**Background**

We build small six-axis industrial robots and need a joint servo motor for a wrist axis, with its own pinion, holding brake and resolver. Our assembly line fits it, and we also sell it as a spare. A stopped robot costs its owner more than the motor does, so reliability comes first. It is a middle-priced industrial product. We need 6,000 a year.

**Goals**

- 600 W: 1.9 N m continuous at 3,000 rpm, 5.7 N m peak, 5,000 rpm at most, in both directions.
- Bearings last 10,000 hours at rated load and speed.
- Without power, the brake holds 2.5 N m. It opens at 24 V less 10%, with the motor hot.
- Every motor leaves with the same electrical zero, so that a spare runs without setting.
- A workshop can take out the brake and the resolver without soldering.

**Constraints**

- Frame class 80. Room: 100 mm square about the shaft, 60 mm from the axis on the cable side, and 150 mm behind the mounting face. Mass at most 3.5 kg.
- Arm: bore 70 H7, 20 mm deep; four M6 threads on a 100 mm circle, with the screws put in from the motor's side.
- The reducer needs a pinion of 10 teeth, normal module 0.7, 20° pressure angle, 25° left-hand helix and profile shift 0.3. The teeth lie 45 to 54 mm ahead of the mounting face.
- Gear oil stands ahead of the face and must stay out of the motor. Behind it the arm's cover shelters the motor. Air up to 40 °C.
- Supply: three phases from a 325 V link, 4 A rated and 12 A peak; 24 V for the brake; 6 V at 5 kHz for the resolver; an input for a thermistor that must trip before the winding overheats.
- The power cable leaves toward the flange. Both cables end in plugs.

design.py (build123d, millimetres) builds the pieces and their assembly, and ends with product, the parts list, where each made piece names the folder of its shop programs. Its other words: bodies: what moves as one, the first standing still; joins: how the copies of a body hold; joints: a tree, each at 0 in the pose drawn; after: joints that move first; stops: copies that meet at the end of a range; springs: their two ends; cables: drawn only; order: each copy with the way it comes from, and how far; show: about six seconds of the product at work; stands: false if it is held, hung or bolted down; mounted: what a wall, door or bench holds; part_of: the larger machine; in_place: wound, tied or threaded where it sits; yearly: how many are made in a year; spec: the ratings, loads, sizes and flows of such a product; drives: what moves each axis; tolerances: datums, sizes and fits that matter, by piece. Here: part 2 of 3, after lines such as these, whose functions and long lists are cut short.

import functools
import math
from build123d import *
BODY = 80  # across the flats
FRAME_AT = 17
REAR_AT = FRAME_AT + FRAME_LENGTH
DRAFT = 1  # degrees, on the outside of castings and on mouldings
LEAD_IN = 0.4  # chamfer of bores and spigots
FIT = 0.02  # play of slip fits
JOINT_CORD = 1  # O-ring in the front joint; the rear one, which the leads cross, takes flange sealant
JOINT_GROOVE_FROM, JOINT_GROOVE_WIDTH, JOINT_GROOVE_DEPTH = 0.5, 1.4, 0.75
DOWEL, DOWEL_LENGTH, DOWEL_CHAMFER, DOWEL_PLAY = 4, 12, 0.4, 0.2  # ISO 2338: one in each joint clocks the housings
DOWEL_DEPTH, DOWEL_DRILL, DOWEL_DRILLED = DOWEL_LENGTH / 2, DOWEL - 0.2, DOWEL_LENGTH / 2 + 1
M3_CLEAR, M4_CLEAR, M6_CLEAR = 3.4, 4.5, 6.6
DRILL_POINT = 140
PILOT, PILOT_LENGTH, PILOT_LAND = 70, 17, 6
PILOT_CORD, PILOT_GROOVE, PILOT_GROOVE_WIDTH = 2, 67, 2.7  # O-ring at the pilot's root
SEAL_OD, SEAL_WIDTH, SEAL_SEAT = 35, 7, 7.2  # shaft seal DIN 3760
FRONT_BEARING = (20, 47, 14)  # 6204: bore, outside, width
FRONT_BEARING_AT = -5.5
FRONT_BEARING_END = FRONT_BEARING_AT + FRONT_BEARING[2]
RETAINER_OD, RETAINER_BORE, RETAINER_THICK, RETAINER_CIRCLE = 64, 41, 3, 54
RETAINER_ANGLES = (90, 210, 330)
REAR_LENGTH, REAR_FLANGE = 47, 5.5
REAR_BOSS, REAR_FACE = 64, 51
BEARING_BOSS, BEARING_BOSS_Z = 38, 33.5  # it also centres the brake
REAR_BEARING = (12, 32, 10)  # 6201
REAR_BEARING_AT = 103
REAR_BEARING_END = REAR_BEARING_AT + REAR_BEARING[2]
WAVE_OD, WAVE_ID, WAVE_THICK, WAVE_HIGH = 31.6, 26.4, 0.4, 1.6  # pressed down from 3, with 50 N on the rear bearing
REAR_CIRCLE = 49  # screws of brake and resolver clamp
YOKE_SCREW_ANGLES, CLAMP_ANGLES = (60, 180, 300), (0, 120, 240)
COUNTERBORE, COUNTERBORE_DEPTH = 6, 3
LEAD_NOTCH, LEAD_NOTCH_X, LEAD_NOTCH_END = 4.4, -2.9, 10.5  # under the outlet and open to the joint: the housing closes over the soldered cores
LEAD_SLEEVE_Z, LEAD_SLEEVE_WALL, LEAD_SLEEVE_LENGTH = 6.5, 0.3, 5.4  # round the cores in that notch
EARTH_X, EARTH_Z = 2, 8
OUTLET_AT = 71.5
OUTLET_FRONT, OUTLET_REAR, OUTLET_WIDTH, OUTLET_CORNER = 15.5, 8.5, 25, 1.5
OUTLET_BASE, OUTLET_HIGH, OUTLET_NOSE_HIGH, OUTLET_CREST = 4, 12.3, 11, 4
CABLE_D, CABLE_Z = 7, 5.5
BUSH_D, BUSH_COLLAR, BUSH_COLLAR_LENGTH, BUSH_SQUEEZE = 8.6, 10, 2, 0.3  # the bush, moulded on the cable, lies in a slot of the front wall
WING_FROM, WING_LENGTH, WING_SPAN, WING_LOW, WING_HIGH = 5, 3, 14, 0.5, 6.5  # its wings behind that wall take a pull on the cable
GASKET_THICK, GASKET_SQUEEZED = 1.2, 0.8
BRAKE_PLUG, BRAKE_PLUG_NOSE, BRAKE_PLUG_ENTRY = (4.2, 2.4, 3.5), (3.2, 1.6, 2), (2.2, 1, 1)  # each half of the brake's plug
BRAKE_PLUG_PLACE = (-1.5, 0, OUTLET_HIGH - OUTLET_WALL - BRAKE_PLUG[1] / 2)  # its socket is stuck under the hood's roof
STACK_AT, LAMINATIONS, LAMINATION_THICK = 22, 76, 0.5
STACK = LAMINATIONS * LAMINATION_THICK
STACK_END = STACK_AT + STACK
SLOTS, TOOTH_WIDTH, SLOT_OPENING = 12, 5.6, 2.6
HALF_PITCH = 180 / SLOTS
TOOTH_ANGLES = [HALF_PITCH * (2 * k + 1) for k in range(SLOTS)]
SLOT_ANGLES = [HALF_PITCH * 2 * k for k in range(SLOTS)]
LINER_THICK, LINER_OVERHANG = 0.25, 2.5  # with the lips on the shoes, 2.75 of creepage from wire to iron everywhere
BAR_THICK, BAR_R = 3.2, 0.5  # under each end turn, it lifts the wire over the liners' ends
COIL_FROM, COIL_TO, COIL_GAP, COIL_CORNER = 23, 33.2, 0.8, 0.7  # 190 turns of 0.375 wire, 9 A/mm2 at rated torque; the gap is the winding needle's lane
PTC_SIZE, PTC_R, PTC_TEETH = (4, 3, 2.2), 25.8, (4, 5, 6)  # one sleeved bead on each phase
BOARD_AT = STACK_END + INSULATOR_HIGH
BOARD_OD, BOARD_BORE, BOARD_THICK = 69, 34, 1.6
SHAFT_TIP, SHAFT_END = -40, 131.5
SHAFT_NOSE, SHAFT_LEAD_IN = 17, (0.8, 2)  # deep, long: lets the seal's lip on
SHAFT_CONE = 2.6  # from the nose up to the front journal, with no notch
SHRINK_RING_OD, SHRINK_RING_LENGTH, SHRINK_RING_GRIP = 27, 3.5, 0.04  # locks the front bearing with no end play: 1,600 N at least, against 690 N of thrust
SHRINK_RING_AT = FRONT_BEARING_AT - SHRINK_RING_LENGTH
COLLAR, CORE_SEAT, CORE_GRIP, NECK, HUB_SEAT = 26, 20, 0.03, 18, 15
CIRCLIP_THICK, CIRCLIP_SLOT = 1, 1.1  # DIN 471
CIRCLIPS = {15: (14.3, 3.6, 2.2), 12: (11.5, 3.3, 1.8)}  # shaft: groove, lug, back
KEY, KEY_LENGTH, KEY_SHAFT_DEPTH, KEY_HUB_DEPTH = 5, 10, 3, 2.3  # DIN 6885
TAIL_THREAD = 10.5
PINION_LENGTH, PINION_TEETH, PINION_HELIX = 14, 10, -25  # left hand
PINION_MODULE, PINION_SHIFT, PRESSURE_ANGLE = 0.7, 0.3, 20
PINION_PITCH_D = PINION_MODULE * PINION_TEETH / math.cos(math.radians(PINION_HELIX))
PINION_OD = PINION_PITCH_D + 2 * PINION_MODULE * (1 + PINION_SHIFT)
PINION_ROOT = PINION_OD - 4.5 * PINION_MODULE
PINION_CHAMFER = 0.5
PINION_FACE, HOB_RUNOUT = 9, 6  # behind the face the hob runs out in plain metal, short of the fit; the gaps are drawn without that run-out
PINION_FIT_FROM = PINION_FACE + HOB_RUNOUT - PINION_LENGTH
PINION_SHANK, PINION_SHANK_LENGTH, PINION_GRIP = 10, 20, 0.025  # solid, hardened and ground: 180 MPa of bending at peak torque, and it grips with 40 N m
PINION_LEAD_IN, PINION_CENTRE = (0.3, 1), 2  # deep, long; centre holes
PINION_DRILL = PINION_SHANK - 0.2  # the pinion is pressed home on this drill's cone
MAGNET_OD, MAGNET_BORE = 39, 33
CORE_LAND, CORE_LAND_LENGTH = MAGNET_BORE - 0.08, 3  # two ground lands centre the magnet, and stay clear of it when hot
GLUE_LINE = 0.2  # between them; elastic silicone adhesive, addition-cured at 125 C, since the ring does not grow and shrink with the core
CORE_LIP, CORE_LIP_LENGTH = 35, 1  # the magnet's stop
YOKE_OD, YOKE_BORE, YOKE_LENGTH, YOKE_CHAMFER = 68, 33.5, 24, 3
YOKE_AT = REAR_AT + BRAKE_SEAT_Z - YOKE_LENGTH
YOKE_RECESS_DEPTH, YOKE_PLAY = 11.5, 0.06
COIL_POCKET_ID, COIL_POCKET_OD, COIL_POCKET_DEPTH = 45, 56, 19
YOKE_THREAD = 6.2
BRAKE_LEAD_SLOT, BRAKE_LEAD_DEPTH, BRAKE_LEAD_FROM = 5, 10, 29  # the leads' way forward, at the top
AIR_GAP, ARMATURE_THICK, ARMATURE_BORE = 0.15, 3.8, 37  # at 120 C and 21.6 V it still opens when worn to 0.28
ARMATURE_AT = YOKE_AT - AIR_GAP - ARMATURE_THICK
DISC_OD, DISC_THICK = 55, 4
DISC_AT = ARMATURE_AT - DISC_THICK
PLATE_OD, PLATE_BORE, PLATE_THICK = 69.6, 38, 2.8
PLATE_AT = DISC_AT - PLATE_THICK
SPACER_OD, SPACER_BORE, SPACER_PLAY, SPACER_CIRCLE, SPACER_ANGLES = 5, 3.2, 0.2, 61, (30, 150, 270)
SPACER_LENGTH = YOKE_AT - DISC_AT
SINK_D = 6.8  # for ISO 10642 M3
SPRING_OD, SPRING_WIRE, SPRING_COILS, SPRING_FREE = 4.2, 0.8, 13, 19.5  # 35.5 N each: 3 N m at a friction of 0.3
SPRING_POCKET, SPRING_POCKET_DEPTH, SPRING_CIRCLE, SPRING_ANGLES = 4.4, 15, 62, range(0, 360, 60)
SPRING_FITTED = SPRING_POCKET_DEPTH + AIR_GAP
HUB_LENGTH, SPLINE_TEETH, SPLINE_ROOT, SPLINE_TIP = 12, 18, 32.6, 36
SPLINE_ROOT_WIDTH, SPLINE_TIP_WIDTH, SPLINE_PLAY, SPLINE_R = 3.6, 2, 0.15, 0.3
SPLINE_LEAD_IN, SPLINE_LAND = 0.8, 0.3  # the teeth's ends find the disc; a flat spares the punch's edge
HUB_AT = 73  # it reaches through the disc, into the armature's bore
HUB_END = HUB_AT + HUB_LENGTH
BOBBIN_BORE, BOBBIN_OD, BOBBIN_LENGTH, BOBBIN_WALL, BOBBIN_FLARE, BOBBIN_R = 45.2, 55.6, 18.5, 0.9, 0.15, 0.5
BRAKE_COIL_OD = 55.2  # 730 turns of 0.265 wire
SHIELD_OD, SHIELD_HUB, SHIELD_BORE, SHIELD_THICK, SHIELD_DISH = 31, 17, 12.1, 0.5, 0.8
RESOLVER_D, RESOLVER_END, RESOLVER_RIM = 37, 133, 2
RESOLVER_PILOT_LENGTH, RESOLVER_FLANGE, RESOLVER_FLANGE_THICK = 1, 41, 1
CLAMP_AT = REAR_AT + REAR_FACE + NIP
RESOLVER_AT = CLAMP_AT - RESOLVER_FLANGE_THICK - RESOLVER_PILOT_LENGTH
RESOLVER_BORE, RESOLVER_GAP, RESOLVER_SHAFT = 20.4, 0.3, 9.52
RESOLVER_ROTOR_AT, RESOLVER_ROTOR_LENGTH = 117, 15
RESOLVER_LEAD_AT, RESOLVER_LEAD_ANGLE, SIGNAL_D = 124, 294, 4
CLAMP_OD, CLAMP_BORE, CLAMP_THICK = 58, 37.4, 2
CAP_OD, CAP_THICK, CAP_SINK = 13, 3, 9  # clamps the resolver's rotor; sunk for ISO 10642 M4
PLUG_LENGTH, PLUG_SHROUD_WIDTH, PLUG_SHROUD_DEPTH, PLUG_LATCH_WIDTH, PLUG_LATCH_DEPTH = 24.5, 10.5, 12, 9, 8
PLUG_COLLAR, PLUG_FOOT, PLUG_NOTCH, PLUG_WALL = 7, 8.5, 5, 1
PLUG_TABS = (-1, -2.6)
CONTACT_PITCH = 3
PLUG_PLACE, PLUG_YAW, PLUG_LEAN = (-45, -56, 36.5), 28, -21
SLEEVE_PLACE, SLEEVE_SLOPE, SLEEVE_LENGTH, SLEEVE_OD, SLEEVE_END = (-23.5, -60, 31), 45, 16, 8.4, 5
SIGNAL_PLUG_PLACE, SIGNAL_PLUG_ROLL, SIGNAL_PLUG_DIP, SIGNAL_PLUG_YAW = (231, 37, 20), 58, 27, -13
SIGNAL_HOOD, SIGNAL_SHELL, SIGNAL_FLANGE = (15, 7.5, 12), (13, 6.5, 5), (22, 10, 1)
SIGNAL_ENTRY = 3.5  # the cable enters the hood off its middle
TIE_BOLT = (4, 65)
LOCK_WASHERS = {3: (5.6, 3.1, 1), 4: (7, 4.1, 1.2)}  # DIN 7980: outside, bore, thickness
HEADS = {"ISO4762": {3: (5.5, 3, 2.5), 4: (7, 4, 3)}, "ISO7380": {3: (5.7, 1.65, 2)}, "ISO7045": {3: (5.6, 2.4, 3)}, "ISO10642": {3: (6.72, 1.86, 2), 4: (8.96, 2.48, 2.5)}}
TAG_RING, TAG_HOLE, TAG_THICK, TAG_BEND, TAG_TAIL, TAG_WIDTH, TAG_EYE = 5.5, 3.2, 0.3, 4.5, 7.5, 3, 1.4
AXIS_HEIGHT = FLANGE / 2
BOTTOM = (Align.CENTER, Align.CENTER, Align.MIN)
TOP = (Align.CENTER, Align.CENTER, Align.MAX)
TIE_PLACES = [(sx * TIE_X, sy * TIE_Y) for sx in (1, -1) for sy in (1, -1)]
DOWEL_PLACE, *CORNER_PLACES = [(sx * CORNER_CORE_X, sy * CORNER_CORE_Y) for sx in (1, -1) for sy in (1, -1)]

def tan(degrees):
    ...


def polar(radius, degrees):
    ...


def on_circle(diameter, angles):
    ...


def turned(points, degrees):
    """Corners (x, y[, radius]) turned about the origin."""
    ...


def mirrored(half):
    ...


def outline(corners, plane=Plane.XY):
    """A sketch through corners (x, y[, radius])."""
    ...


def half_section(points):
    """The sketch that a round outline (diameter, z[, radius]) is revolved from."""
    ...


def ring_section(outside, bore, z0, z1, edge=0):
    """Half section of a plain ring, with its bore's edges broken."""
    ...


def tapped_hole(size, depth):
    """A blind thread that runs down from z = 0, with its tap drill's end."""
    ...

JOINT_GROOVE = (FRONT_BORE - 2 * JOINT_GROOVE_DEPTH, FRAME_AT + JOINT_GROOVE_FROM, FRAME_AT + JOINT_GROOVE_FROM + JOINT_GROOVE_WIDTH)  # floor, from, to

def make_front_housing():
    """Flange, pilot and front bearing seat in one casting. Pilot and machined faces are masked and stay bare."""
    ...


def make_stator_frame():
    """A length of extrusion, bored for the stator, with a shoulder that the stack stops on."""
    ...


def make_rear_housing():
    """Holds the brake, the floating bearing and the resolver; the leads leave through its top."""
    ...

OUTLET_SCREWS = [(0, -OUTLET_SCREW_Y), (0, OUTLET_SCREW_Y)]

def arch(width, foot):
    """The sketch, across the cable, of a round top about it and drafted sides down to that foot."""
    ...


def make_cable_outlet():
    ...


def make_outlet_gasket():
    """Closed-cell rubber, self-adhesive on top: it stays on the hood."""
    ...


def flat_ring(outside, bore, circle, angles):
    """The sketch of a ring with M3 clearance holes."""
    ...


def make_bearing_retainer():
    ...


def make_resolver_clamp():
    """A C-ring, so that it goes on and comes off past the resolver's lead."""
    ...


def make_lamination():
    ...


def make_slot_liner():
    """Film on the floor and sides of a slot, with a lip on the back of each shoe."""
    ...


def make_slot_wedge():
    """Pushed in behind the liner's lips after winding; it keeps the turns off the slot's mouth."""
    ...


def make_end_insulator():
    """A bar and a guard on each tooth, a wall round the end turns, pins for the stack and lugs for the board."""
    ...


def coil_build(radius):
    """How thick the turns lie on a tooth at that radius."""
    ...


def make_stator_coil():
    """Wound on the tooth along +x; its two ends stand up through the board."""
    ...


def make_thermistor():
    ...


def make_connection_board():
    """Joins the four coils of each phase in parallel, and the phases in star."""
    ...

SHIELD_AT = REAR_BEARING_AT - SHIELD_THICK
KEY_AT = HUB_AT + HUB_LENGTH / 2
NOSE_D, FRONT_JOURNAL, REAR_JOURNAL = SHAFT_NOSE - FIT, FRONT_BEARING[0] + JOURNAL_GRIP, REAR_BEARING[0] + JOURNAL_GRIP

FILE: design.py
# the shaft's steps from the pinion's end: diameter, from, to
SHAFT_STEPS = [(NOSE_D, SHAFT_TIP, SHRINK_RING_AT - SHAFT_CONE), (FRONT_JOURNAL, SHRINK_RING_AT, FRONT_BEARING_END), (COLLAR, FRONT_BEARING_END, STACK_AT - CORE_LIP_LENGTH),
               (CORE_SEAT + CORE_GRIP, STACK_AT - CORE_LIP_LENGTH, STACK_END), (NECK, STACK_END, HUB_AT), (HUB_SEAT - FIT, HUB_AT, SHIELD_AT),
               (REAR_JOURNAL, SHIELD_AT, REAR_BEARING_END), (REAR_BEARING[0] - FIT, REAR_BEARING_END, RESOLVER_ROTOR_AT), (RESOLVER_SHAFT - FIT, RESOLVER_ROTOR_AT, SHAFT_END)]
CIRCLIP_GROOVES = [(CIRCLIPS[15][0], HUB_END), (CIRCLIPS[12][0], REAR_BEARING_END)]  # diameter, from
RELIEF_DEPTH = 0.1  # for the grinding wheel, at each shoulder
RELIEFS = [(FRONT_BEARING[0], FRONT_BEARING_END - CIRCLIP_SLOT), (CORE_SEAT, STACK_AT - CORE_LIP_LENGTH), (HUB_SEAT, HUB_AT), (REAR_BEARING[0], SHIELD_AT), (RESOLVER_SHAFT, RESOLVER_ROTOR_AT)]
SHAFT_GROOVES = sorted(CIRCLIP_GROOVES + [(d - 2 * RELIEF_DEPTH, z) for d, z in RELIEFS], key=lambda groove: groove[1])
PINION_SEAT_END = SHAFT_TIP + PINION_SHANK_LENGTH - PINION_LEAD_IN[1] / 2
PINION_POINT = SHAFT_TIP + PINION_SHANK_LENGTH + (PINION_SHANK / 2 - PINION_LEAD_IN[0]) / tan(DRILL_POINT / 2)
CENTRE_D = 5.5  # the tail's thread starts in a 60 degree centre


def shaft_outline():
    """The steps' outline, each edge broken where a piece is pushed over it."""
    (deep, long), (nose, *steps) = SHAFT_LEAD_IN, SHAFT_STEPS
    points = [(NOSE_D - 2 * deep, SHAFT_TIP), (NOSE_D, SHAFT_TIP + long), (NOSE_D, nose[2]), (FRONT_JOURNAL, SHRINK_RING_AT)]
    for (d, _, z), (after, _, _) in zip(steps, steps[1:]):
        if after > d + 1:
            points += [(d, z), (after - 2 * LEAD_IN, z), (after, z + LEAD_IN)]
        elif after < d - 1:
            points += [(d, z - LEAD_IN), (d - 2 * LEAD_IN, z), (after, z)]
        else:
            points += [(d, z), (after, z)]
    return points + [(steps[-1][0], SHAFT_END - LEAD_IN), (steps[-1][0] - 2 * LEAD_IN, SHAFT_END)]


def make_shaft():
    with BuildPart() as shaft:
        revolve(half_section([(0, SHAFT_TIP), *shaft_outline(), (0, SHAFT_END)]), Axis.Z)
        for d, z in SHAFT_GROOVES:
            revolve(ring_section(COLLAR, d, z, z + CIRCLIP_SLOT), Axis.Z, mode=Mode.SUBTRACT)
        revolve(half_section([(0, SHAFT_TIP), (PINION_SHANK + LEAD_IN, SHAFT_TIP), (PINION_SHANK, SHAFT_TIP + LEAD_IN / 2 / tan(30)), (PINION_SHANK, PINION_SEAT_END),
                              (PINION_DRILL, PINION_SEAT_END), (PINION_DRILL, PINION_POINT - PINION_DRILL / 2 / tan(DRILL_POINT / 2)), (0, PINION_POINT)]), Axis.Z, mode=Mode.SUBTRACT)
        with Locations((0, 0, SHAFT_END)):
            add(tapped_hole(4, TAIL_THREAD), mode=Mode.SUBTRACT)
            Cone(0, CENTRE_D / 2, CENTRE_D / 2 / tan(30), align=TOP, mode=Mode.SUBTRACT)
        with BuildSketch(Plane.YZ.offset(HUB_SEAT / 2 - KEY_SHAFT_DEPTH)):
            with Locations((0, KEY_AT)):
                SlotOverall(KEY_LENGTH, KEY, rotation=90)
        extrude(amount=KEY, mode=Mode.SUBTRACT)
    return shaft.part


PINION_OUTLINE = [(PINION_OD - 2 * PINION_CHAMFER, -PINION_LENGTH), (PINION_OD, PINION_CHAMFER - PINION_LENGTH), (PINION_OD, 0), (PINION_SHANK + PINION_GRIP, PINION_FIT_FROM),
                  (PINION_SHANK + PINION_GRIP, PINION_SHANK_LENGTH - PINION_LEAD_IN[1]), (PINION_SHANK - 2 * PINION_LEAD_IN[0], PINION_SHANK_LENGTH)]
PINION_CENTRE_DEPTH = PINION_CENTRE / 2 / tan(30)


def tooth_gap():
    """The gap between two involute teeth, square to the axis and about +x."""
    pressure = math.atan(tan(PRESSURE_ANGLE) / math.cos(math.radians(PINION_HELIX)))
    base, tip = PINION_PITCH_D / 2 * math.cos(pressure), PINION_OD / 2 + 0.1
    involute = lambda a: math.tan(a) - a
    at_base = (math.pi / 2 - 2 * PINION_SHIFT * tan(PRESSURE_ANGLE)) / PINION_TEETH - involute(pressure)
    flank = [polar(r, math.degrees(at_base + involute(math.acos(min(base / r, 1))))) for r in (base + (tip - base) * (k / 4) ** 1.5 for k in range(5))]
    other = [(x, -y) for x, y in flank]
    with BuildSketch() as sketch:
        with BuildLine():
            Spline(*flank)
            ThreePointArc(flank[-1], (tip + PINION_MODULE / 2, 0), other[-1])
            Spline(*other[::-1])
            ThreePointArc(other[0], (PINION_ROOT / 2, 0), flank[0])
        make_face()
    return sketch.sketch


def make_pinion():
    """Input gear of the robot's reducer; z = 0 is the shaft's mouth."""
    twist = math.degrees(2 * PINION_FACE * tan(PINION_HELIX) / PINION_PITCH_D)
    gap = Solid.extrude_linear_with_rotation(Pos(0, 0, -PINION_LENGTH) * tooth_gap().face(), (0, 0, 0), (0, 0, PINION_FACE), twist)
    with BuildPart() as pinion:
        revolve(half_section([(0, PINION_CENTRE_DEPTH - PINION_LENGTH), (PINION_CENTRE, -PINION_LENGTH), *PINION_OUTLINE,
                              (PINION_CENTRE, PINION_SHANK_LENGTH), (0, PINION_SHANK_LENGTH - PINION_CENTRE_DEPTH)]), Axis.Z)
        with PolarLocations(0, PINION_TEETH, 180 / PINION_TEETH):
            add(gap, mode=Mode.SUBTRACT)
    return pinion.part


SHRINK_RING_BORE = FRONT_JOURNAL - SHRINK_RING_GRIP
SHRINK_RING_HOLE = [(SHRINK_RING_BORE + 2 * LEAD_IN, SHRINK_RING_LENGTH), (SHRINK_RING_BORE, SHRINK_RING_LENGTH - LEAD_IN), (SHRINK_RING_BORE, 0)]


def make_shrink_ring():
    """Put on hot, and held against the front bearing's inner ring while it cools."""
    with BuildPart() as ring:
        revolve(half_section([(SHRINK_RING_OD, 0), (SHRINK_RING_OD, SHRINK_RING_LENGTH), *SHRINK_RING_HOLE]), Axis.Z)
    return ring.part


CORE_WAIST = MAGNET_BORE - 2 * GLUE_LINE
CORE_OUTLINE = [(CORE_LIP, -CORE_LIP_LENGTH), (CORE_LIP, 0), (CORE_LAND, 0), (CORE_LAND, CORE_LAND_LENGTH), (CORE_WAIST, CORE_LAND_LENGTH + 1),
                (CORE_WAIST, STACK - CORE_LAND_LENGTH - 1), (CORE_LAND, STACK - CORE_LAND_LENGTH), (CORE_LAND, STACK - LEAD_IN), (CORE_LAND - 2 * LEAD_IN, STACK)]
CORE_BORE = [(CORE_SEAT + 2 * LEAD_IN, STACK), (CORE_SEAT, STACK - LEAD_IN), (CORE_SEAT, LEAD_IN - CORE_LIP_LENGTH), (CORE_SEAT + 2 * LEAD_IN, -CORE_LIP_LENGTH)]


def make_rotor_core():
    """The magnet's back iron."""
    with BuildPart() as core:
        revolve(half_section(CORE_OUTLINE + CORE_BORE), Axis.Z)
    return core.part


def plain_ring(outside, bore, length, edge=0):
    with BuildPart() as ring:
        revolve(ring_section(outside, bore, 0, length, edge), Axis.Z)
    return ring.part


def make_magnet_ring():
    return plain_ring(MAGNET_OD, MAGNET_BORE, STACK)


def make_resolver_cap():
    with BuildPart() as cap:
        revolve(half_section([(0, 0), (CAP_OD, 0), (CAP_OD, CAP_THICK - LEAD_IN), (CAP_OD - 2 * LEAD_IN, CAP_THICK), (0, CAP_THICK)]), Axis.Z)
        with Locations((0, 0, CAP_THICK)):
            CounterSinkHole(M4_CLEAR / 2, CAP_SINK / 2, counter_sink_angle=90)
    return cap.part


def make_dust_shield():
    """Dished, so that it touches the bearing's inner ring only; it turns in the mouth of the bore and flings brake dust off."""
    foot = SHIELD_HUB + 2 * SHIELD_DISH
    upper = [(SHIELD_BORE, SHIELD_DISH), (SHIELD_HUB, SHIELD_DISH), (foot, 0), (SHIELD_OD, 0)]
    with BuildPart() as shield:
        revolve(half_section([(d, z + SHIELD_THICK) for d, z in upper] + upper[::-1]), Axis.Z)
    return shield.part


# ================================================================ Brake


def spline_corners(play=0):
    """The hub's teeth; with play, the hole in the friction disc."""
    root, tip = SPLINE_ROOT / 2 + 2 * play, SPLINE_TIP / 2 + 2 * play
    foot, crest = SPLINE_ROOT_WIDTH / 2 + play / 4, SPLINE_TIP_WIDTH / 2 + play / 4
    tooth = mirrored([(math.sqrt(root**2 - foot**2), -foot, SPLINE_R), (math.sqrt(tip**2 - crest**2), -crest, SPLINE_R)])
    return [c for k in range(SPLINE_TEETH) for c in turned(tooth, 360 * k / SPLINE_TEETH)]


def spline_lead_ins():
    """What the chamfers take off both ends of the hub's teeth."""
    foot = SPLINE_TIP - 2 * SPLINE_LAND
    with BuildPart(mode=Mode.PRIVATE) as rings:
        for end, inward in ((0, SPLINE_LEAD_IN), (HUB_LENGTH, -SPLINE_LEAD_IN)):
            revolve(half_section([(foot - 3 * SPLINE_LEAD_IN, end), (foot, end + inward), (DISC_OD, end + inward), (DISC_OD, end)]), Axis.Z)
    return rings.part.solids().sort_by(Axis.Z)


def make_brake_hub():
    with BuildPart() as hub:
        extrude(outline(spline_corners()), amount=HUB_LENGTH, dir=(0, 0, 1))
        add(spline_lead_ins(), mode=Mode.SUBTRACT)
        Hole(HUB_SEAT / 2)
        Box(HUB_SEAT / 2 + KEY_HUB_DEPTH, KEY, HUB_LENGTH, align=(Align.MIN, Align.CENTER, Align.MIN), mode=Mode.SUBTRACT)
    return hub.part


def disc_moulding(stock=0):
    with BuildPart() as disc:
        with BuildSketch(Plane.XY.offset(-stock)):
            Circle(DISC_OD / 2)
            add(outline(spline_corners(SPLINE_PLAY)), mode=Mode.SUBTRACT)
        extrude(amount=DISC_THICK + 2 * stock, taper=0.6 * DRAFT)
    return disc.part


def make_friction_disc():
    """Resin-bonded brake lining with a static friction of 0.3 at least, which floats on the hub's spline."""
    return disc_moulding()


def notches(width, radius, angles):
    """The sketch of round-ended notches that run out to the rim from that radius."""
    with BuildSketch() as sketch:
        with Locations(*[Location(polar(radius + YOKE_OD / 8, a), a) for a in angles]):
            SlotCenterToCenter(YOKE_OD / 4, width)
    return sketch.sketch


def make_brake_armature():
    """Slides on the three spacers, which keep it from turning."""
    with BuildPart() as armature:
        with BuildSketch():
            Circle(YOKE_OD / 2)
            Circle(ARMATURE_BORE / 2, mode=Mode.SUBTRACT)
            add(notches(SPACER_OD + SPACER_PLAY, SPACER_CIRCLE / 2, SPACER_ANGLES), mode=Mode.SUBTRACT)
            add(notches(BRAKE_LEAD_SLOT, BRAKE_LEAD_FROM + BRAKE_LEAD_SLOT / 2, [90]), mode=Mode.SUBTRACT)
        extrude(amount=ARMATURE_THICK)
    return armature.part


def make_brake_counterplate():
    with BuildPart() as plate:
        with BuildSketch():
            add(flat_ring(PLATE_OD, PLATE_BORE, SPACER_CIRCLE, SPACER_ANGLES))
            add(notches(BRAKE_LEAD_SLOT, BRAKE_LEAD_FROM + BRAKE_LEAD_SLOT / 2, [90]), mode=Mode.SUBTRACT)
        extrude(amount=PLATE_THICK)
        with Locations(*on_circle(SPACER_CIRCLE, SPACER_ANGLES)):
            Cone(SINK_D / 2, 0, SINK_D / 2, align=BOTTOM, mode=Mode.SUBTRACT)
    return plate.part


YOKE_RECESS = BEARING_BOSS + YOKE_PLAY
YOKE_BACK = [(YOKE_OD, YOKE_LENGTH - YOKE_CHAMFER), (YOKE_OD - 2 * LEAD_IN, YOKE_LENGTH - YOKE_CHAMFER), (YOKE_OD - 2 * YOKE_CHAMFER - 2 * LEAD_IN, YOKE_LENGTH),
             (YOKE_RECESS + 2 * LEAD_IN, YOKE_LENGTH), (YOKE_RECESS, YOKE_LENGTH - LEAD_IN)]


def make_brake_yoke():
    """The brake's magnet; z = 0 is its pole face."""
    with BuildPart() as yoke:
        revolve(half_section([(YOKE_BORE, 0), (YOKE_OD, 0), *YOKE_BACK, (YOKE_RECESS, YOKE_LENGTH - YOKE_RECESS_DEPTH), (YOKE_BORE, YOKE_LENGTH - YOKE_RECESS_DEPTH)]), Axis.Z)
        with BuildSketch():
            Circle(COIL_POCKET_OD / 2)
            Circle(COIL_POCKET_ID / 2, mode=Mode.SUBTRACT)
        extrude(amount=COIL_POCKET_DEPTH, mode=Mode.SUBTRACT)
        with Locations((0, REAR_CIRCLE / 2)):
            Box(BRAKE_LEAD_SLOT, YOKE_OD, BRAKE_LEAD_DEPTH, align=(Align.CENTER, Align.MIN, Align.MIN), mode=Mode.SUBTRACT)
        with Locations(*on_circle(SPRING_CIRCLE, SPRING_ANGLES)):
            Cylinder(SPRING_POCKET / 2, SPRING_POCKET_DEPTH, align=BOTTOM, mode=Mode.SUBTRACT)
        with Locations(*[Location((x, y, 0), (180, 0, 0)) for x, y in on_circle(SPACER_CIRCLE, SPACER_ANGLES)]):
            add(tapped_hole(3, YOKE_THREAD), mode=Mode.SUBTRACT)
        with Locations(*on_circle(REAR_CIRCLE, YOKE_SCREW_ANGLES)):  # tapped through the pocket's floor
            Cylinder(3 / 2, YOKE_LENGTH, align=BOTTOM, mode=Mode.SUBTRACT)
    return yoke.part


BOBBIN_TUBE = BOBBIN_BORE + 2 * BOBBIN_WALL + 0.2
BOBBIN_GROOVE = [(BOBBIN_OD, BOBBIN_WALL), (BOBBIN_TUBE, BOBBIN_WALL + BOBBIN_FLARE, BOBBIN_R), (BOBBIN_TUBE, BOBBIN_LENGTH - BOBBIN_WALL - BOBBIN_FLARE, BOBBIN_R), (BOBBIN_OD, BOBBIN_LENGTH - BOBBIN_WALL)]
BOBBIN_HOLE = [(BOBBIN_BORE, BOBBIN_LENGTH), (BOBBIN_BORE + 2 * BOBBIN_LENGTH * tan(0.6 * DRAFT), 0)]


def make_brake_bobbin():
    with BuildPart() as bobbin:
        revolve(half_section([(BOBBIN_OD, 0), *BOBBIN_GROOVE, (BOBBIN_OD, BOBBIN_LENGTH), *BOBBIN_HOLE]), Axis.Z)
    return bobbin.part


def make_brake_coil():
    with BuildPart() as coil:
        revolve(ring_section(BRAKE_COIL_OD, BOBBIN_TUBE, BOBBIN_WALL + BOBBIN_FLARE, BOBBIN_LENGTH - BOBBIN_WALL - BOBBIN_FLARE, BOBBIN_R), Axis.Z)
    return coil.part


def make_brake_spacer():
    """Its length sets the air gap."""
    return plain_ring(SPACER_OD, SPACER_BORE, SPACER_LENGTH)


def make_brake_spring():
    return plain_ring(SPRING_OD, SPRING_OD - 2 * SPRING_WIRE, SPRING_FITTED)


# ================================================================ Bought parts


def make_screw(standard, size, length):
    across, high, drive = HEADS[standard][size]
    tip = [(size, 0.3 - length), (size - 0.6, -length), (0, -length)]
    head = {"ISO4762": [(0, high), (across - 0.5, high), (across, high - 0.25), (across, 0), (size, 0)],
            "ISO7380": [(0, high), (0.7 * across, high, high), (across, 0.2 * high), (across, 0), (size, 0)],
            "ISO7045": [(0, high), (across, high, 0.55 * high), (across, 0), (size, 0)],
            "ISO10642": [(0, 0), (across, 0), (size, -high)]}[standard]
    with BuildPart() as screw:
        revolve(half_section(head + tip), Axis.Z)
        with BuildSketch(Plane.XY.offset(head[0][1])):
            if standard == "ISO7045":
                Rectangle(drive, drive / 4)
                Rectangle(drive / 4, drive)
            else:
                RegularPolygon(drive / 2, 6, major_radius=False)
        extrude(amount=-0.6 * high, mode=Mode.SUBTRACT)
    return screw.part


def make_lock_washer(size):
    outside, bore, thick = LOCK_WASHERS[size]
    with BuildPart() as washer:
        revolve(ring_section(outside, bore, 0, thick), Axis.Z)
        with Locations(Location((outside / 2, 0, thick / 2), (30, 0, 0))):
            Box(outside / 2, 0.25, 4 * thick, mode=Mode.SUBTRACT)
    return washer.part


def inner_ring_od(bearing):
    return bearing[0] + 0.32 * (bearing[1] - bearing[0])


def make_inner_ring(bearing):
    return plain_ring(inner_ring_od(bearing), bearing[0], bearing[2], 0.3)


def make_outer_ring(bearing):
    """With its balls and seals, which lie just under its faces."""
    bore, outside, width = bearing
    lip, land = inner_ring_od(bearing) + 0.2, outside - 0.3 * (outside - bore)
    with BuildPart() as ring:
        revolve(half_section([(lip, 0.3), (land, 0.3), (land, 0), (outside - 0.6, 0), (outside, 0.3), (outside, width - 0.3), (outside - 0.6, width), (land, width), (land, width - 0.3), (lip, width - 0.3)]), Axis.Z)
    return ring.part


def make_circlip(shaft):
    groove, lug, back = CIRCLIPS[shaft]
    inner, gap, wide, eye = groove / 2, 3.3, 3.4, 1.7
    across = (gap + wide) / 2
    with BuildPart() as clip:
        with BuildSketch():
            with Locations((0, 0.2 * back)):
                Circle(inner + 0.8 * back)
            with Locations((-across, -0.6 * inner), (across, -0.6 * inner)):
                Rectangle(wide, inner + lug, align=(Align.CENTER, Align.MAX))
            Circle(inner + lug, mode=Mode.INTERSECT)
            Circle(inner, mode=Mode.SUBTRACT)
            Rectangle(gap, inner + 2 * lug, align=(Align.CENTER, Align.MAX), mode=Mode.SUBTRACT)
            with Locations(*[(side * across, -math.sqrt((inner + lug - eye) ** 2 - across**2)) for side in (-1, 1)]):
                Circle(eye / 2, mode=Mode.SUBTRACT)
        extrude(amount=CIRCLIP_THICK)
    return clip.part


def make_key():
    with BuildPart() as key:
        with BuildSketch():
            SlotOverall(KEY_LENGTH, KEY)
        extrude(amount=KEY)
        chamfer(key.faces().sort_by(Axis.Z)[0].edges() + key.faces().sort_by(Axis.Z)[-1].edges(), 0.2)
    return key.part


def make_wave_washer():
    wave = (WAVE_HIGH - WAVE_THICK) / 2
    rim = lambda d: Edge.make_spline([(*polar(d / 2, a), wave + wave * math.cos(math.radians(3 * a))) for a in range(0, 360, 10)], periodic=True)
    with BuildPart() as washer:
        extrude(Face.make_surface_from_curves(rim(WAVE_ID), rim(WAVE_OD)), amount=WAVE_THICK, dir=(0, 0, 1))
    return washer.part


def make_shaft_seal():
    """The open side with the garter spring, +z, faces the gear oil."""
    r, h, w = NOSE_D / 2, (SEAL_OD - NOSE_D) / 2, SEAL_WIDTH
    case = [(0.95, 0), (1, 0.1), (1, 0.9), (0.95, 1), (0.82, 1), (0.79, 0.95), (0.79, 0.28)]
    lip = [(0.3, 0.28), (0.25, 0.42), (0.3, 0.56), (0.3, 0.76), (0.36, 0.8), (0.36, 0.88), (0.3, 0.95), (0.23, 0.95), (0, 0.72), (0.205, 0.28), (0.22, 0)]
    with BuildPart() as seal:
        with BuildSketch(Plane.XZ):
            add(outline([(r + a * h, b * w) for a, b in case] + [(r + a * w, b * w) for a, b in lip]))
            with Locations((r + 0.34 * w, 0.66 * w)):
                Circle(0.07 * w)
        revolve(axis=Axis.Z)
    return seal.part


def make_o_ring(bore, cord):
    with BuildPart() as ring:
        Torus((bore + cord) / 2, cord / 2)
    return ring.part


def make_resolver_stator():
    d, length = RESOLVER_D - FIT, RESOLVER_END - RESOLVER_AT
    flange, rim = RESOLVER_PILOT_LENGTH + RESOLVER_FLANGE_THICK, length - RESOLVER_RIM
    with BuildPart() as stator:
        revolve(half_section([(RESOLVER_BORE, 0), (d - 0.6, 0), (d, 0.3), (d, RESOLVER_PILOT_LENGTH), (RESOLVER_FLANGE, RESOLVER_PILOT_LENGTH), (RESOLVER_FLANGE, flange), (d, flange),
                              (d, rim - 0.3), (d - 0.4, rim), (d, rim + 0.3), (d, length, 0.5), (d - 3, length), (d - 3, length - 1), (RESOLVER_BORE, length - 1)]), Axis.Z)
    return stator.part


def make_resolver_rotor():
    """A rotary transformer's bobbin, then the wound core."""
    d = RESOLVER_BORE - 2 * RESOLVER_GAP
    with BuildPart() as rotor:
        revolve(ring_section(d, RESOLVER_SHAFT, 0, RESOLVER_ROTOR_LENGTH, 0.3), Axis.Z)
        for start, end in ((1.5, 4), (5.5, 7.5), (13, RESOLVER_ROTOR_LENGTH)):
            revolve(ring_section(d + 1, d - 3, start, end), Axis.Z, mode=Mode.SUBTRACT)
    return rotor.part


def make_dowel():
    with BuildPart() as dowel:
        Cylinder(DOWEL / 2, DOWEL_LENGTH, align=BOTTOM)
        chamfer(dowel.edges().filter_by(GeomType.CIRCLE), DOWEL_CHAMFER)
    return dowel.part


def make_earth_tag():
    eye = TAG_TAIL - TAG_WIDTH / 2
    with BuildPart() as tag:
        with BuildSketch():
            Circle(TAG_RING / 2)
            Rectangle(TAG_BEND + TAG_THICK / 2, TAG_WIDTH, align=(Align.MIN, Align.CENTER))
            Circle(TAG_HOLE / 2, mode=Mode.SUBTRACT)
        extrude(amount=TAG_THICK)
        with BuildSketch(Plane.YZ.offset(TAG_BEND - TAG_THICK / 2)):
            Rectangle(TAG_WIDTH, eye, align=(Align.CENTER, Align.MIN))
            with Locations((0, eye)):
                Circle(TAG_WIDTH / 2)
                Circle(TAG_EYE / 2, mode=Mode.SUBTRACT)
        extrude(amount=TAG_THICK)
    return tag.part


def make_cable_bush():
    """Fused to the cable's jacket, in the outlet's coordinates. The collar takes a push, the wings a pull and the flat foot a twist; the neck is squeezed and seals."""
    axis, length = Plane.YZ.offset(-OUTLET_FRONT).shift_origin((-OUTLET_FRONT, 0, CABLE_Z)), WING_FROM + WING_LENGTH
    with BuildPart() as bush:
        with BuildSketch(axis):
            Circle(BUSH_COLLAR / 2)
        extrude(amount=-BUSH_COLLAR_LENGTH)
        fillet(bush.edges().sort_by(Axis.X)[0], BUSH_COLLAR_LENGTH / 2)
        extrude(arch(BUSH_D + BUSH_SQUEEZE, -GASKET_SQUEEZED - BUSH_SQUEEZE / 2), amount=length, dir=(1, 0, 0))
        with Locations((WING_FROM - OUTLET_FRONT, 0, WING_LOW)):
            Box(WING_LENGTH, WING_SPAN, WING_HIGH - WING_LOW, align=(Align.MIN, Align.CENTER, Align.MIN))
        with BuildSketch(axis):
            Circle(CABLE_D / 2)
        extrude(amount=length, both=True, mode=Mode.SUBTRACT)
    return bush.part


def make_lead_sleeve():
    """Keeps the cores off the edges of the notch in the rear housing."""
    return plain_ring(LEAD_NOTCH, LEAD_NOTCH - 2 * LEAD_SLEEVE_WALL, LEAD_SLEEVE_LENGTH)


def brake_plug_nose():
    """The sketch of the plug's nose; two cut corners key it."""
    with BuildSketch() as nose:
        Rectangle(*BRAKE_PLUG_NOSE[:2])
        chamfer(nose.vertices().group_by(Axis.Y)[-1], BRAKE_PLUG_NOSE[1] / 4)
    return nose.sketch


def make_brake_plug():
    """On the brake coil's two leads."""
    with BuildPart() as plug:
        Box(*BRAKE_PLUG, align=TOP)
        extrude(brake_plug_nose(), amount=BRAKE_PLUG_NOSE[2])
        with Locations((0, 0, -BRAKE_PLUG[2])):
            Box(*BRAKE_PLUG_ENTRY, align=BOTTOM, mode=Mode.SUBTRACT)
    return plug.part


def make_brake_socket():
    """On the power cable's two brake cores."""
    with BuildPart() as socket:
        Box(*BRAKE_PLUG, align=BOTTOM)
        extrude(brake_plug_nose(), amount=BRAKE_PLUG_NOSE[2], mode=Mode.SUBTRACT)
        with Locations((0, 0, BRAKE_PLUG[2])):
            Box(*BRAKE_PLUG_ENTRY, align=TOP, mode=Mode.SUBTRACT)
    return socket.part

def make_heat_shrink():
    """Over the end of the jacket, and shrunk down on the cores."""
    with BuildPart() as sleeve:
        outer = [(SLEEVE_OD, 0), (SLEEVE_OD, 1.5), (SLEEVE_OD - 0.6, 2.5), (SLEEVE_OD - 0.4, 0.55 * SLEEVE_LENGTH, 3), (SLEEVE_END + 0.8, 0.72 * SLEEVE_LENGTH, 3), (SLEEVE_END + 0.6, SLEEVE_LENGTH)]
        revolve(half_section(outer + [(SLEEVE_END, SLEEVE_LENGTH), (SLEEVE_END, 0.7 * SLEEVE_LENGTH), (CABLE_D, 0.54 * SLEEVE_LENGTH), (CABLE_D, 0)]), Axis.Z)
    return sleeve.part


PLUG_CONTACTS = [((column - 1.5) * CONTACT_PITCH, row * CONTACT_PITCH / 2) for row in (-1, 1) for column in range(4)]


def make_power_plug():
    """Eight crimp contacts in a keyed shroud, with a latch at its side; the cores come in at z = 0."""
    wide, low, middle = PLUG_LATCH_WIDTH, PLUG_LENGTH + PLUG_WALL - PLUG_NOTCH, PLUG_SHROUD_WIDTH / 2
    with BuildPart() as plug:
        with Locations((middle - PLUG_WALL / 4, 0)):
            Box(PLUG_SHROUD_WIDTH - PLUG_WALL / 2, PLUG_SHROUD_DEPTH - PLUG_WALL, PLUG_LENGTH, align=BOTTOM)
        with Locations((middle, 0)):
            Box(PLUG_SHROUD_WIDTH, PLUG_SHROUD_DEPTH, 2 * PLUG_WALL, align=BOTTOM)
        with BuildSketch(Plane((middle, 0, PLUG_LENGTH))):
            RectangleRounded(PLUG_SHROUD_WIDTH, PLUG_SHROUD_DEPTH + PLUG_WALL, PLUG_WALL)
        extrude(amount=-PLUG_COLLAR)
        with BuildSketch(Plane((middle, 0, PLUG_LENGTH))) as mouth:
            Rectangle(PLUG_SHROUD_WIDTH - 2.5 * PLUG_WALL, PLUG_SHROUD_DEPTH - 3 * PLUG_WALL)
            chamfer(mouth.vertices().group_by(Axis.Y)[-1], PLUG_WALL)
        extrude(amount=-PLUG_FOOT, mode=Mode.SUBTRACT)
        with Locations((middle, 0, PLUG_LENGTH - PLUG_FOOT)):
            with GridLocations(CONTACT_PITCH, CONTACT_PITCH, 2, 3):
                Box(0.6, 1.6, PLUG_COLLAR, align=BOTTOM)
        top = PLUG_LENGTH + 1.5 * PLUG_WALL
        latch = [(0, 0), (0, low), (-0.42 * wide, low), (-0.42 * wide, top, 0.6), (-0.74 * wide, top + 0.4, 0.6), (-0.74 * wide, top - 1.2), (-wide - 0.5, top - 1),
                 (-wide - 0.5, low - 2), (-wide + 0.3, low - 4), (-wide + 0.3, 2 * PLUG_WALL), (-wide, 2 * PLUG_WALL), (-wide, 0)]
        extrude(outline(latch, Plane.XZ), amount=PLUG_LATCH_DEPTH / 2, both=True)
        with Locations((PLUG_WALL - wide, 0)):
            Box(wide - PLUG_WALL, PLUG_LATCH_DEPTH + 2 * PLUG_WALL, PLUG_FOOT, align=(Align.MIN, Align.CENTER, Align.MIN))
        with Locations((-0.78 * wide, 0, low - 2)):  # the gap that lets the latch spring
            Box(0.8, 2 * PLUG_LATCH_DEPTH, PLUG_COLLAR, mode=Mode.SUBTRACT)
        with Locations(*PLUG_CONTACTS):
            Box(2.2, 2.2, 2, align=BOTTOM, mode=Mode.SUBTRACT)
    return plug.part


def make_plug_contact():
    with BuildPart() as contact:
        Box(1.1, 1.6, PLUG_NOTCH - 0.5, align=BOTTOM)
        chamfer(contact.edges().group_by(Axis.Z)[-1], 0.3)
    return contact.part


def make_signal_plug_hood():
    with BuildPart() as hood:
        with BuildSketch():
            RectangleRounded(*SIGNAL_HOOD[:2], 1.5)
        extrude(amount=SIGNAL_HOOD[2])
        chamfer(hood.edges().group_by(Axis.Z)[0], 0.8)
        with Locations((SIGNAL_ENTRY, 0)):
            Cylinder(SIGNAL_D / 2, 2, align=BOTTOM, mode=Mode.SUBTRACT)
    return hood.part


def make_signal_plug_shell():
    """A D-shaped shell, which keys the plug, on a flange with two screw holes."""
    (long, wide, thick), (shell_long, shell_wide, shell_high) = SIGNAL_FLANGE, SIGNAL_SHELL
    with BuildPart() as shell:
        with BuildSketch():
            RectangleRounded(long, wide, 1)
            with GridLocations(long - 4.5, 0, 2, 1):
                Circle(1.2, mode=Mode.SUBTRACT)
        extrude(amount=thick)
        for inset, mode in ((0, Mode.ADD), (0.5, Mode.SUBTRACT)):
            x, y = shell_long / 2 - inset, shell_wide / 2 - inset
            extrude(outline([(-x, -y, 2 - inset), (x, -y, 2 - inset), (x - 1, y, 2 - inset), (1 - x, y, 2 - inset)], Plane.XY.offset(thick)), amount=shell_high, dir=(0, 0, 1), mode=mode)
        with Locations((0, 0, thick)):
            with GridLocations(2.8, 2.8, 3, 2):
                Cylinder(0.5, shell_high - 1, align=BOTTOM)
    return shell.part


# ================================================================ Places

MOTOR = Location(Plane((0, 0, AXIS_HEIGHT), x_dir=(0, 1, 0), z_dir=(1, 0, 0)))
FORWARD = Rot(0, 180, 0)  # a piece's +z toward the pinion
TOP_Z = AXIS_HEIGHT + BODY / 2
OUTLET = Pos(OUTLET_AT, 0, TOP_Z + GASKET_SQUEEZED)
EARTH = Pos(REAR_AT + EARTH_Z, EARTH_X, TOP_Z)
LEAD_WAY = Pos(REAR_AT + LEAD_SLEEVE_Z, LEAD_NOTCH_X, TOP_Z)
BRAKE_JOINT = OUTLET * Location(Plane(BRAKE_PLUG_PLACE, x_dir=(0, -1, 0), z_dir=(-1, 0, 0)))
PLUG = Pos(PLUG_PLACE) * Rot(0, 0, PLUG_YAW) * Rot(0, PLUG_LEAN, 0)
SLEEVE = Pos(SLEEVE_PLACE) * Rot(0, 180 + SLEEVE_SLOPE, 0)
SIGNAL_PLUG = Pos(SIGNAL_PLUG_PLACE) * Rot(0, 0, SIGNAL_PLUG_YAW) * Rot(-SIGNAL_PLUG_DIP, 0, 0) * Rot(0, -SIGNAL_PLUG_ROLL, 0) * Rot(-90, 0, 0)
PTC_PLACE = Pos(PTC_R, 0, BAR_THICK + coil_build(PTC_R)) * Rot(0, -HALF_PITCH, 0)


def at(station, xy=(0, 0), turn=0):
    return MOTOR * Pos(*xy, station) * Rot(0, 0, turn)


def point(place, x=0, y=0, z=0):
    return list((place * Pos(x, y, z)).position)


def way(place, x, y, z):
    return list((place * Pos(x, y, z)).position - place.position)


if __name__ == "__main__":
    lamination, liner, wedge, insulator, coil = make_lamination(), make_slot_liner(), make_slot_wedge(), make_end_insulator(), make_stator_coil()
    thermistor, dowel = make_thermistor(), make_dowel()
    spacer, spring, lock_washer, contact = make_brake_spacer(), make_brake_spring(), make_lock_washer(4), make_plug_contact()
    tie_bolt, cap_screw, plate_screw = make_screw("ISO4762", *TIE_BOLT), make_screw("ISO4762", 3, 8), make_screw("ISO10642", 3, 16)
    button_screw, outlet_screw = make_screw("ISO7380", 3, 8), make_screw("ISO7045", 3, 10)
    rotor_end = RESOLVER_ROTOR_AT + RESOLVER_ROTOR_LENGTH
    assembly = Compound(children=[
        at(0) * make_front_housing(),  # Front housing-1
        at(FRAME_AT) * make_stator_frame(),  # Stator frame-1
        at(REAR_AT) * make_rear_housing(),  # Rear housing-1
        *[at(REAR_AT + REAR_FLANGE, xy) * lock_washer for xy in TIE_PLACES],  # Lock washer
        *[at(REAR_AT + REAR_FLANGE + LOCK_WASHERS[4][2], xy) * tie_bolt for xy in TIE_PLACES],  # Tie bolt
        *[at(joint - DOWEL_DEPTH, DOWEL_PLACE) * dowel for joint in (FRAME_AT, REAR_AT)],  # Dowel
        at(JOINT_GROOVE[1] + JOINT_GROOVE_WIDTH / 2) * make_o_ring(JOINT_GROOVE[0], JOINT_CORD),  # Front O-ring-1
        at(-PILOT_GROOVE_WIDTH / 2) * make_o_ring(PILOT_GROOVE, PILOT_CORD),  # Pilot O-ring-1
        at(SEAL_SEAT - PILOT_LENGTH) * FORWARD * make_shaft_seal(),  # Shaft seal-1
        at(FRONT_BEARING_AT) * make_outer_ring(FRONT_BEARING),  # Front bearing outer ring-1
        at(FRONT_BEARING_AT) * make_inner_ring(FRONT_BEARING),  # Front bearing inner ring-1
        at(SHRINK_RING_AT) * make_shrink_ring(),  # Shrink ring-1
        at(FRONT_BEARING_END) * make_bearing_retainer(),  # Bearing retainer-1
        *[at(FRONT_BEARING_END + RETAINER_THICK, xy) * button_screw for xy in on_circle(RETAINER_CIRCLE, RETAINER_ANGLES)],  # Retainer screw, thread lock
        at(0) * make_shaft(),  # Shaft-1
        at(SHAFT_TIP) * make_pinion(),  # Pinion-1
        at(STACK_AT) * make_rotor_core(),  # Rotor core-1
        at(STACK_AT) * make_magnet_ring(),  # Rotor magnet ring-1
        *[at(STACK_AT + k * LAMINATION_THICK) * lamination for k in range(LAMINATIONS)],  # Stator lamination
        *[at(STACK_AT - LINER_OVERHANG, turn=a) * liner for a in SLOT_ANGLES],  # Slot liner
        *[at(STACK_AT - LINER_OVERHANG, turn=a) * wedge for a in SLOT_ANGLES],  # Slot wedge
        at(STACK_AT) * FORWARD * insulator,  # End insulator-1
        at(STACK_END) * insulator,  # End insulator-2
        *[at(STACK_AT + STACK / 2, turn=a) * coil for a in TOOTH_ANGLES],  # Stator coil
        *[at(STACK_END, turn=TOOTH_ANGLES[tooth]) * PTC_PLACE * thermistor for tooth in PTC_TEETH],  # Thermistor
        at(BOARD_AT) * make_connection_board(),  # Connection board-1
        at(KEY_AT, (HUB_SEAT / 2 - KEY_SHAFT_DEPTH, 0)) * Rot(0, 90, 0) * make_key(),  # Hub key-1
        at(HUB_AT) * make_brake_hub(),  # Brake hub-1
        at(HUB_END) * make_circlip(15),  # Hub circlip-1
        at(DISC_AT) * make_friction_disc(),  # Friction disc-1
        at(PLATE_AT) * make_brake_counterplate(),  # Brake counterplate-1
        at(ARMATURE_AT) * make_brake_armature(),  # Brake armature-1
        at(YOKE_AT) * make_brake_yoke(),  # Brake yoke-1
        at(YOKE_AT + COIL_POCKET_DEPTH - BOBBIN_LENGTH) * make_brake_bobbin(),  # Brake bobbin-1
        at(YOKE_AT + COIL_POCKET_DEPTH - BOBBIN_LENGTH) * make_brake_coil(),  # Brake coil-1
        *[at(YOKE_AT - AIR_GAP, xy) * spring for xy in on_circle(SPRING_CIRCLE, SPRING_ANGLES)],  # Brake spring
        *[at(DISC_AT, xy) * spacer for xy in on_circle(SPACER_CIRCLE, SPACER_ANGLES)],  # Brake spacer
        *[at(PLATE_AT, xy) * FORWARD * plate_screw for xy in on_circle(SPACER_CIRCLE, SPACER_ANGLES)],  # Counterplate screw, thread lock
        *[at(REAR_AT + REAR_FACE - COUNTERBORE_DEPTH, xy) * cap_screw for xy in on_circle(REAR_CIRCLE, YOKE_SCREW_ANGLES)],  # Yoke screw, thread lock
        at(SHIELD_AT - SHIELD_DISH) * make_dust_shield(),  # Dust shield-1
        at(REAR_BEARING_AT) * make_outer_ring(REAR_BEARING),  # Rear bearing outer ring-1
        at(REAR_BEARING_AT) * make_inner_ring(REAR_BEARING),  # Rear bearing inner ring-1
        at(REAR_BEARING_END) * make_circlip(12),  # Rear circlip-1
        at(REAR_BEARING_END) * make_wave_washer(),  # Wave washer-1
        at(RESOLVER_AT) * make_resolver_stator(),  # Resolver stator-1
        at(RESOLVER_ROTOR_AT) * make_resolver_rotor(),  # Resolver rotor-1
        at(rotor_end) * make_resolver_cap(),  # Resolver cap-1
        at(rotor_end + CAP_THICK) * make_screw("ISO10642", 4, 12),  # Resolver screw, thread lock-1
        at(CLAMP_AT) * make_resolver_clamp(),  # Resolver clamp-1
        *[at(CLAMP_AT + CLAMP_THICK, xy) * button_screw for xy in on_circle(REAR_CIRCLE, CLAMP_ANGLES)],  # Clamp screw, thread lock
        LEAD_WAY * Pos(0, 0, -LEAD_SLEEVE_LENGTH) * make_lead_sleeve(),  # Lead sleeve-1
        Pos(OUTLET_AT, 0, TOP_Z) * make_outlet_gasket(),  # Outlet gasket-1
        EARTH * Rot(0, 0, 180) * make_earth_tag(),  # Earth tag-1
        EARTH * Pos(0, 0, TAG_THICK) * make_lock_washer(3),  # Earth lock washer-1
        EARTH * Pos(0, 0, TAG_THICK + LOCK_WASHERS[3][2]) * make_screw("ISO7045", 3, 6),  # Earth screw-1
        OUTLET * make_cable_outlet(),  # Cable outlet-1
        *[OUTLET * Pos(x, y, OUTLET_BASE) * outlet_screw for x, y in OUTLET_SCREWS],  # Outlet screw, thread lock
        OUTLET * make_cable_bush(),  # Cable grommet-1
        BRAKE_JOINT * make_brake_plug(),  # Brake plug-1
        BRAKE_JOINT * make_brake_socket(),  # Brake socket-1
        SLEEVE * make_heat_shrink(),  # Heat-shrink sleeve-1
        PLUG * make_power_plug(),  # Power plug-1
        *[PLUG * Pos(x, 0, PLUG_LENGTH + PLUG_WALL - PLUG_NOTCH) * contact for x in PLUG_TABS],  # Power plug contact
        SIGNAL_PLUG * make_signal_plug_hood(),  # Signal plug-1
        SIGNAL_PLUG * Pos(0, 0, SIGNAL_HOOD[2]) * make_signal_plug_shell(),  # Signal plug shell-1
    ])


# ================================================================ The product

AHEAD, BEHIND, UP, DOWN = [-1, 0, 0], [1, 0, 0], [0, 0, 1], [0, 0, -1]
WHITE, PLATED = "#e3e6e4 paint", "zinc steel"
LOCKED = ", thread lock"


def copies(name, count):
    return [f"{name}-{k + 1}" for k in range(count)]


def made(folder, material, finish, **more):
    return {"folder": folder, "material": material, "finish": finish, **more}


def bought(name, material, finish, grams, **more):
    return {"bought": name, "material": material, "finish": finish, "grams": grams, **more}


def put(names, come_from, travel):
    return {"put": [names] if isinstance(names, str) else names, "from": come_from, "travel": travel}


def face(d, z, place):
    """A plane face across the shaft line, with its tolerance from the first datum."""
    return {"at": [d / 2, 0, z], "place": place}


def fit(d, z, size, **more):
    """A round face about the shaft line, with its tolerance."""
    return {"at": [d / 2, 0, z], "size": size, **more}


def cable(d, finish, *stations):
    """Each station is a point, or a point and the way that the cable runs there."""
    return {"d": d, "finish": finish, "through": [["stator", *s] if isinstance(s, tuple) else ["stator", s] for s in stations]}


STACK_COPIES, LINERS, COILS, SPRINGS = copies("Stator lamination", LAMINATIONS), copies("Slot liner", SLOTS), copies("Stator coil", SLOTS), copies("Brake spring", len(SPRING_ANGLES))
WEDGES, THERMISTORS = copies("Slot wedge", SLOTS), copies("Thermistor", len(PTC_TEETH))
CONTACTS = copies("Power plug contact", len(PLUG_TABS))
RESOLVER = "brushless resolver, size 15, 37 x 17, single speed, 6 V 5 kHz, ratio 0.5"
POWER_PLUG = "power plug, 8 poles, keyed and latching, with crimp contacts, 400 V 13 A"
BRAKE_PLUG_NAME = "wire-to-wire plug and socket, 2 poles, pitch 1.25, keyed, with crimp contacts, 125 V 1 A"
SIGNAL_PLUG_NAME = "D-shell signal plug, 6 poles, with hood"

CABLE_AXIS = TOP_Z + GASKET_SQUEEZED + CABLE_Z
JACKET_END = OUTLET_AT - OUTLET_FRONT + WING_FROM + WING_LENGTH
BEHIND_BOARD = BOARD_AT + BOARD_THICK
CORE_COLOURS = {"U": "red plastic", "V": "white plastic", "W": "black plastic", "PE": "#8cc63f plastic", "brake": "#2846a0 plastic", "PTC": "#bcd4ee plastic"}
PHASE_D, THIN_D = 1.4, 0.9
CORE_CIRCLE, CORE_ANGLES = 3.6, (150, 195, 240, 65, 285, 325, 105, 15)  # where each contact's core lies in the jacket


POWER_RUN = [([JACKET_END, 0, CABLE_AXIS], AHEAD), ([50, 0, CABLE_AXIS], AHEAD), ([22, -3, 93.5], [-1, -0.25, 0.1]), ([-1.5, -19, 92], [-0.7, -0.7, -0.3]),
             ([-15, -43, 71], [-0.2, -0.6, -0.8]), ([-18.5, -57, 46], [-0.12, -0.25, -1]), (point(SLEEVE), way(SLEEVE, 0, 0, 1)), (point(SLEEVE, z=SLEEVE_LENGTH / 2), way(SLEEVE, 0, 0, 1))]


def up_the_notch(x, y):
    """A core's way through the rear housing's top, so far from the sleeve's middle."""
    return (point(LEAD_WAY, x, y, -LEAD_SLEEVE_LENGTH), UP), (point(LEAD_WAY, x, y, 0.2), UP)


def brake_lead_loop(y):
    """A lead of the brake's coil makes one turn over the earth screw, so that the hood lifts off with the plug joined."""
    return ((point(EARTH, 2, -1.4, 5 - y), [0, 1, 0.2]), (point(EARTH, -0.7, 1.5, 5.4 - y), AHEAD), (point(EARTH, -3.3, -1.6, 6 - y), [0, -1, 0.2]),
            (point(EARTH, -0.8, -5.5 - 0.7 * y, 7 - 0.7 * y), [1, 0, 0.4]), (point(EARTH, 1.5 + y, -3.8, 8.7), [0, 1, 0.6]))


def brake_core_loop(side):
    """The same slack for a brake core: a hairpin beside and under the socket."""
    return ((point(OUTLET, -6.9, 2.4 * side, 9.2), [0, side, -0.3]), (point(OUTLET, -4.8, 4.1 * side, 8.3), [1, 0, -0.2]), (point(OUTLET, -1, 4.1 * side, 7.7), BEHIND),
            (point(OUTLET, 0.8, 2.3 * side, 7.7), [0, -side, 0]), (point(OUTLET, -1, 0.5 * side, 7.7), AHEAD))


def at_thermistor(k, side):
    """Where a lead leaves the side of a thermistor."""
    return point(at(STACK_END, turn=TOOTH_ANGLES[PTC_TEETH[k]]) * PTC_PLACE, 0, side * PTC_SIZE[1] / 2, PTC_SIZE[2] / 2)


def under_board(degrees):
    """A place between the guards and the board."""
    return point(at(BOARD_AT - THIN_D, turn=degrees), COIL_FROM)


def core(d, colour, contact, *inside):
    """A core from its terminal in the motor, along the power cable's jacket and out of the sleeve, to its contact in the plug."""
    across = polar(CORE_CIRCLE / 2, CORE_ANGLES[contact])
    jacket = [([x, y + across[0], z + across[1]], heading) for (x, y, z), heading in POWER_RUN[:-2]]
    sleeve = [(point(SLEEVE, *polar(CORE_CIRCLE / 2, 45 * contact), z), way(SLEEVE, 0, 0, 1)) for z in (0, SLEEVE_LENGTH - 3)]
    return cable(d, CORE_COLOURS[colour], *inside, *jacket, *sleeve, (point(PLUG, *PLUG_CONTACTS[contact], 2), way(PLUG, 0, 0, 1)))


product = {
    "name": "Robot joint servo motor with pinion, brake and resolver",
    "yearly": 6000,
    "part_of": "six-axis industrial robot",
    "stands": False,
    "mounted": ["Front housing-1"],
    "pieces": {
        "Front housing": made("front_housing", "aluminium A380", WHITE),  # the body is painted once more when closed, screw heads too; pilot and mounting face stay bare
        "Stator frame": made("stator_frame", "aluminium 6061-T6", WHITE),
        "Rear housing": made("rear_housing", "aluminium A380", WHITE),
        "Cable outlet": made("cable_outlet", "aluminium A380", WHITE),
        "Outlet gasket": made("outlet_gasket", "foam", "#5c6064 rubber"),  # closed-cell nitrile rubber
        "Bearing retainer": made("bearing_retainer", "structural steel S355", PLATED),
        "Resolver clamp": made("resolver_clamp", "structural steel S355", PLATED),
        "Resolver cap": made("resolver_cap", "free-cutting steel 11SMnPb30", PLATED),
        "Shaft": made("shaft", "alloy steel 42CrMo4", "bright steel"),
        "Pinion": made("pinion", "case-hardening steel 16MnCr5", "bright steel"),
        "Rotor core": made("rotor_core", "steel C45", "bright steel"),
        "Shrink ring": made("shrink_ring", "steel C45", "bright steel"),
        "Stator lamination": made("stator_lamination", "electrical steel M400-50A", "grey steel"),
        "Slot liner": made("slot_liner", "PET", "#efe9d2 plastic"),  # a class F laminate of polyester film and fleece
        "End insulator": made("end_insulator", "PPS-GF40", "#3f7d4e plastic"),
        "Connection board": made("connection_board", "FR4", "green plastic"),
        "Brake hub": made("brake_hub", "sintered steel", "grey steel"),
        "Friction disc": made("friction_disc", "bakelite", "#3a3632 plastic"),  # a friction lining bonded with phenolic resin
        "Brake counterplate": made("brake_counterplate", "steel DC01", PLATED),
        "Brake armature": made("brake_armature", "steel DC01", PLATED),
        "Brake yoke": made("brake_yoke", "sintered steel", "blackened steel"),  # soft magnetic iron powder
        "Brake bobbin": made("brake_bobbin", "PBT-GF30 V0", "black plastic"),
        "Brake spring": made("brake_spring", "spring steel", "bright steel"),
        "Brake spacer": made("brake_spacer", "free-cutting steel 11SMnPb30", "bright steel"),
        "Dust shield": made("dust_shield", "steel DC01", PLATED),
        "Stator coil": bought("enamelled copper wire 0.375, class F, 190 turns, 3.3 ohm", "copper", "copper", 20.9),
        "Slot wedge": bought("slot wedge, glass-polyester profile 5.9 x 1.7, class F, 43 long", "glass-polyester laminate", "#d9c98f plastic", 0.65),
        "Brake coil": bought("enamelled copper wire 0.265, 730 turns: brake coil 24 V DC 15.7 W, releases 3 N m", "copper", "copper", 58),
        "Rotor magnet ring": bought("sintered neodymium ring magnet 39 x 33 x 38, bore ground +0.03/0, 8 poles, skewed, N38SH", "neodymium", "nickel", 97),
        "Thermistor": bought("triple PTC thermistor 150 C, DIN 44082, bead 4 x 3 in a sleeve with reinforced insulation 4 kV, double-insulated leads", "ceramic", "#2846a0 plastic", 0.08),
        "Resolver stator": bought(RESOLVER, "stainless steel", "bright steel", 55),
        "Resolver rotor": bought(RESOLVER, "steel", "grey steel", 18),
        "Front bearing outer ring": {"bought": "BEARING 6204"},
        "Front bearing inner ring": {"bought": "BEARING 6204"},
        "Rear bearing outer ring": {"bought": "BEARING 6201"},
        "Rear bearing inner ring": {"bought": "BEARING 6201"},
        "Dowel": {"bought": "ISO2338 4x12"},
        "Hub circlip": bought("shaft circlip DIN 471 15 x 1, groove 14.3 x 1.1", "spring steel", "blackened spring steel", 0.72),
        "Rear circlip": bought("shaft circlip DIN 471 12 x 1, groove 11.5 x 1.1", "spring steel", "blackened spring steel", 0.5),
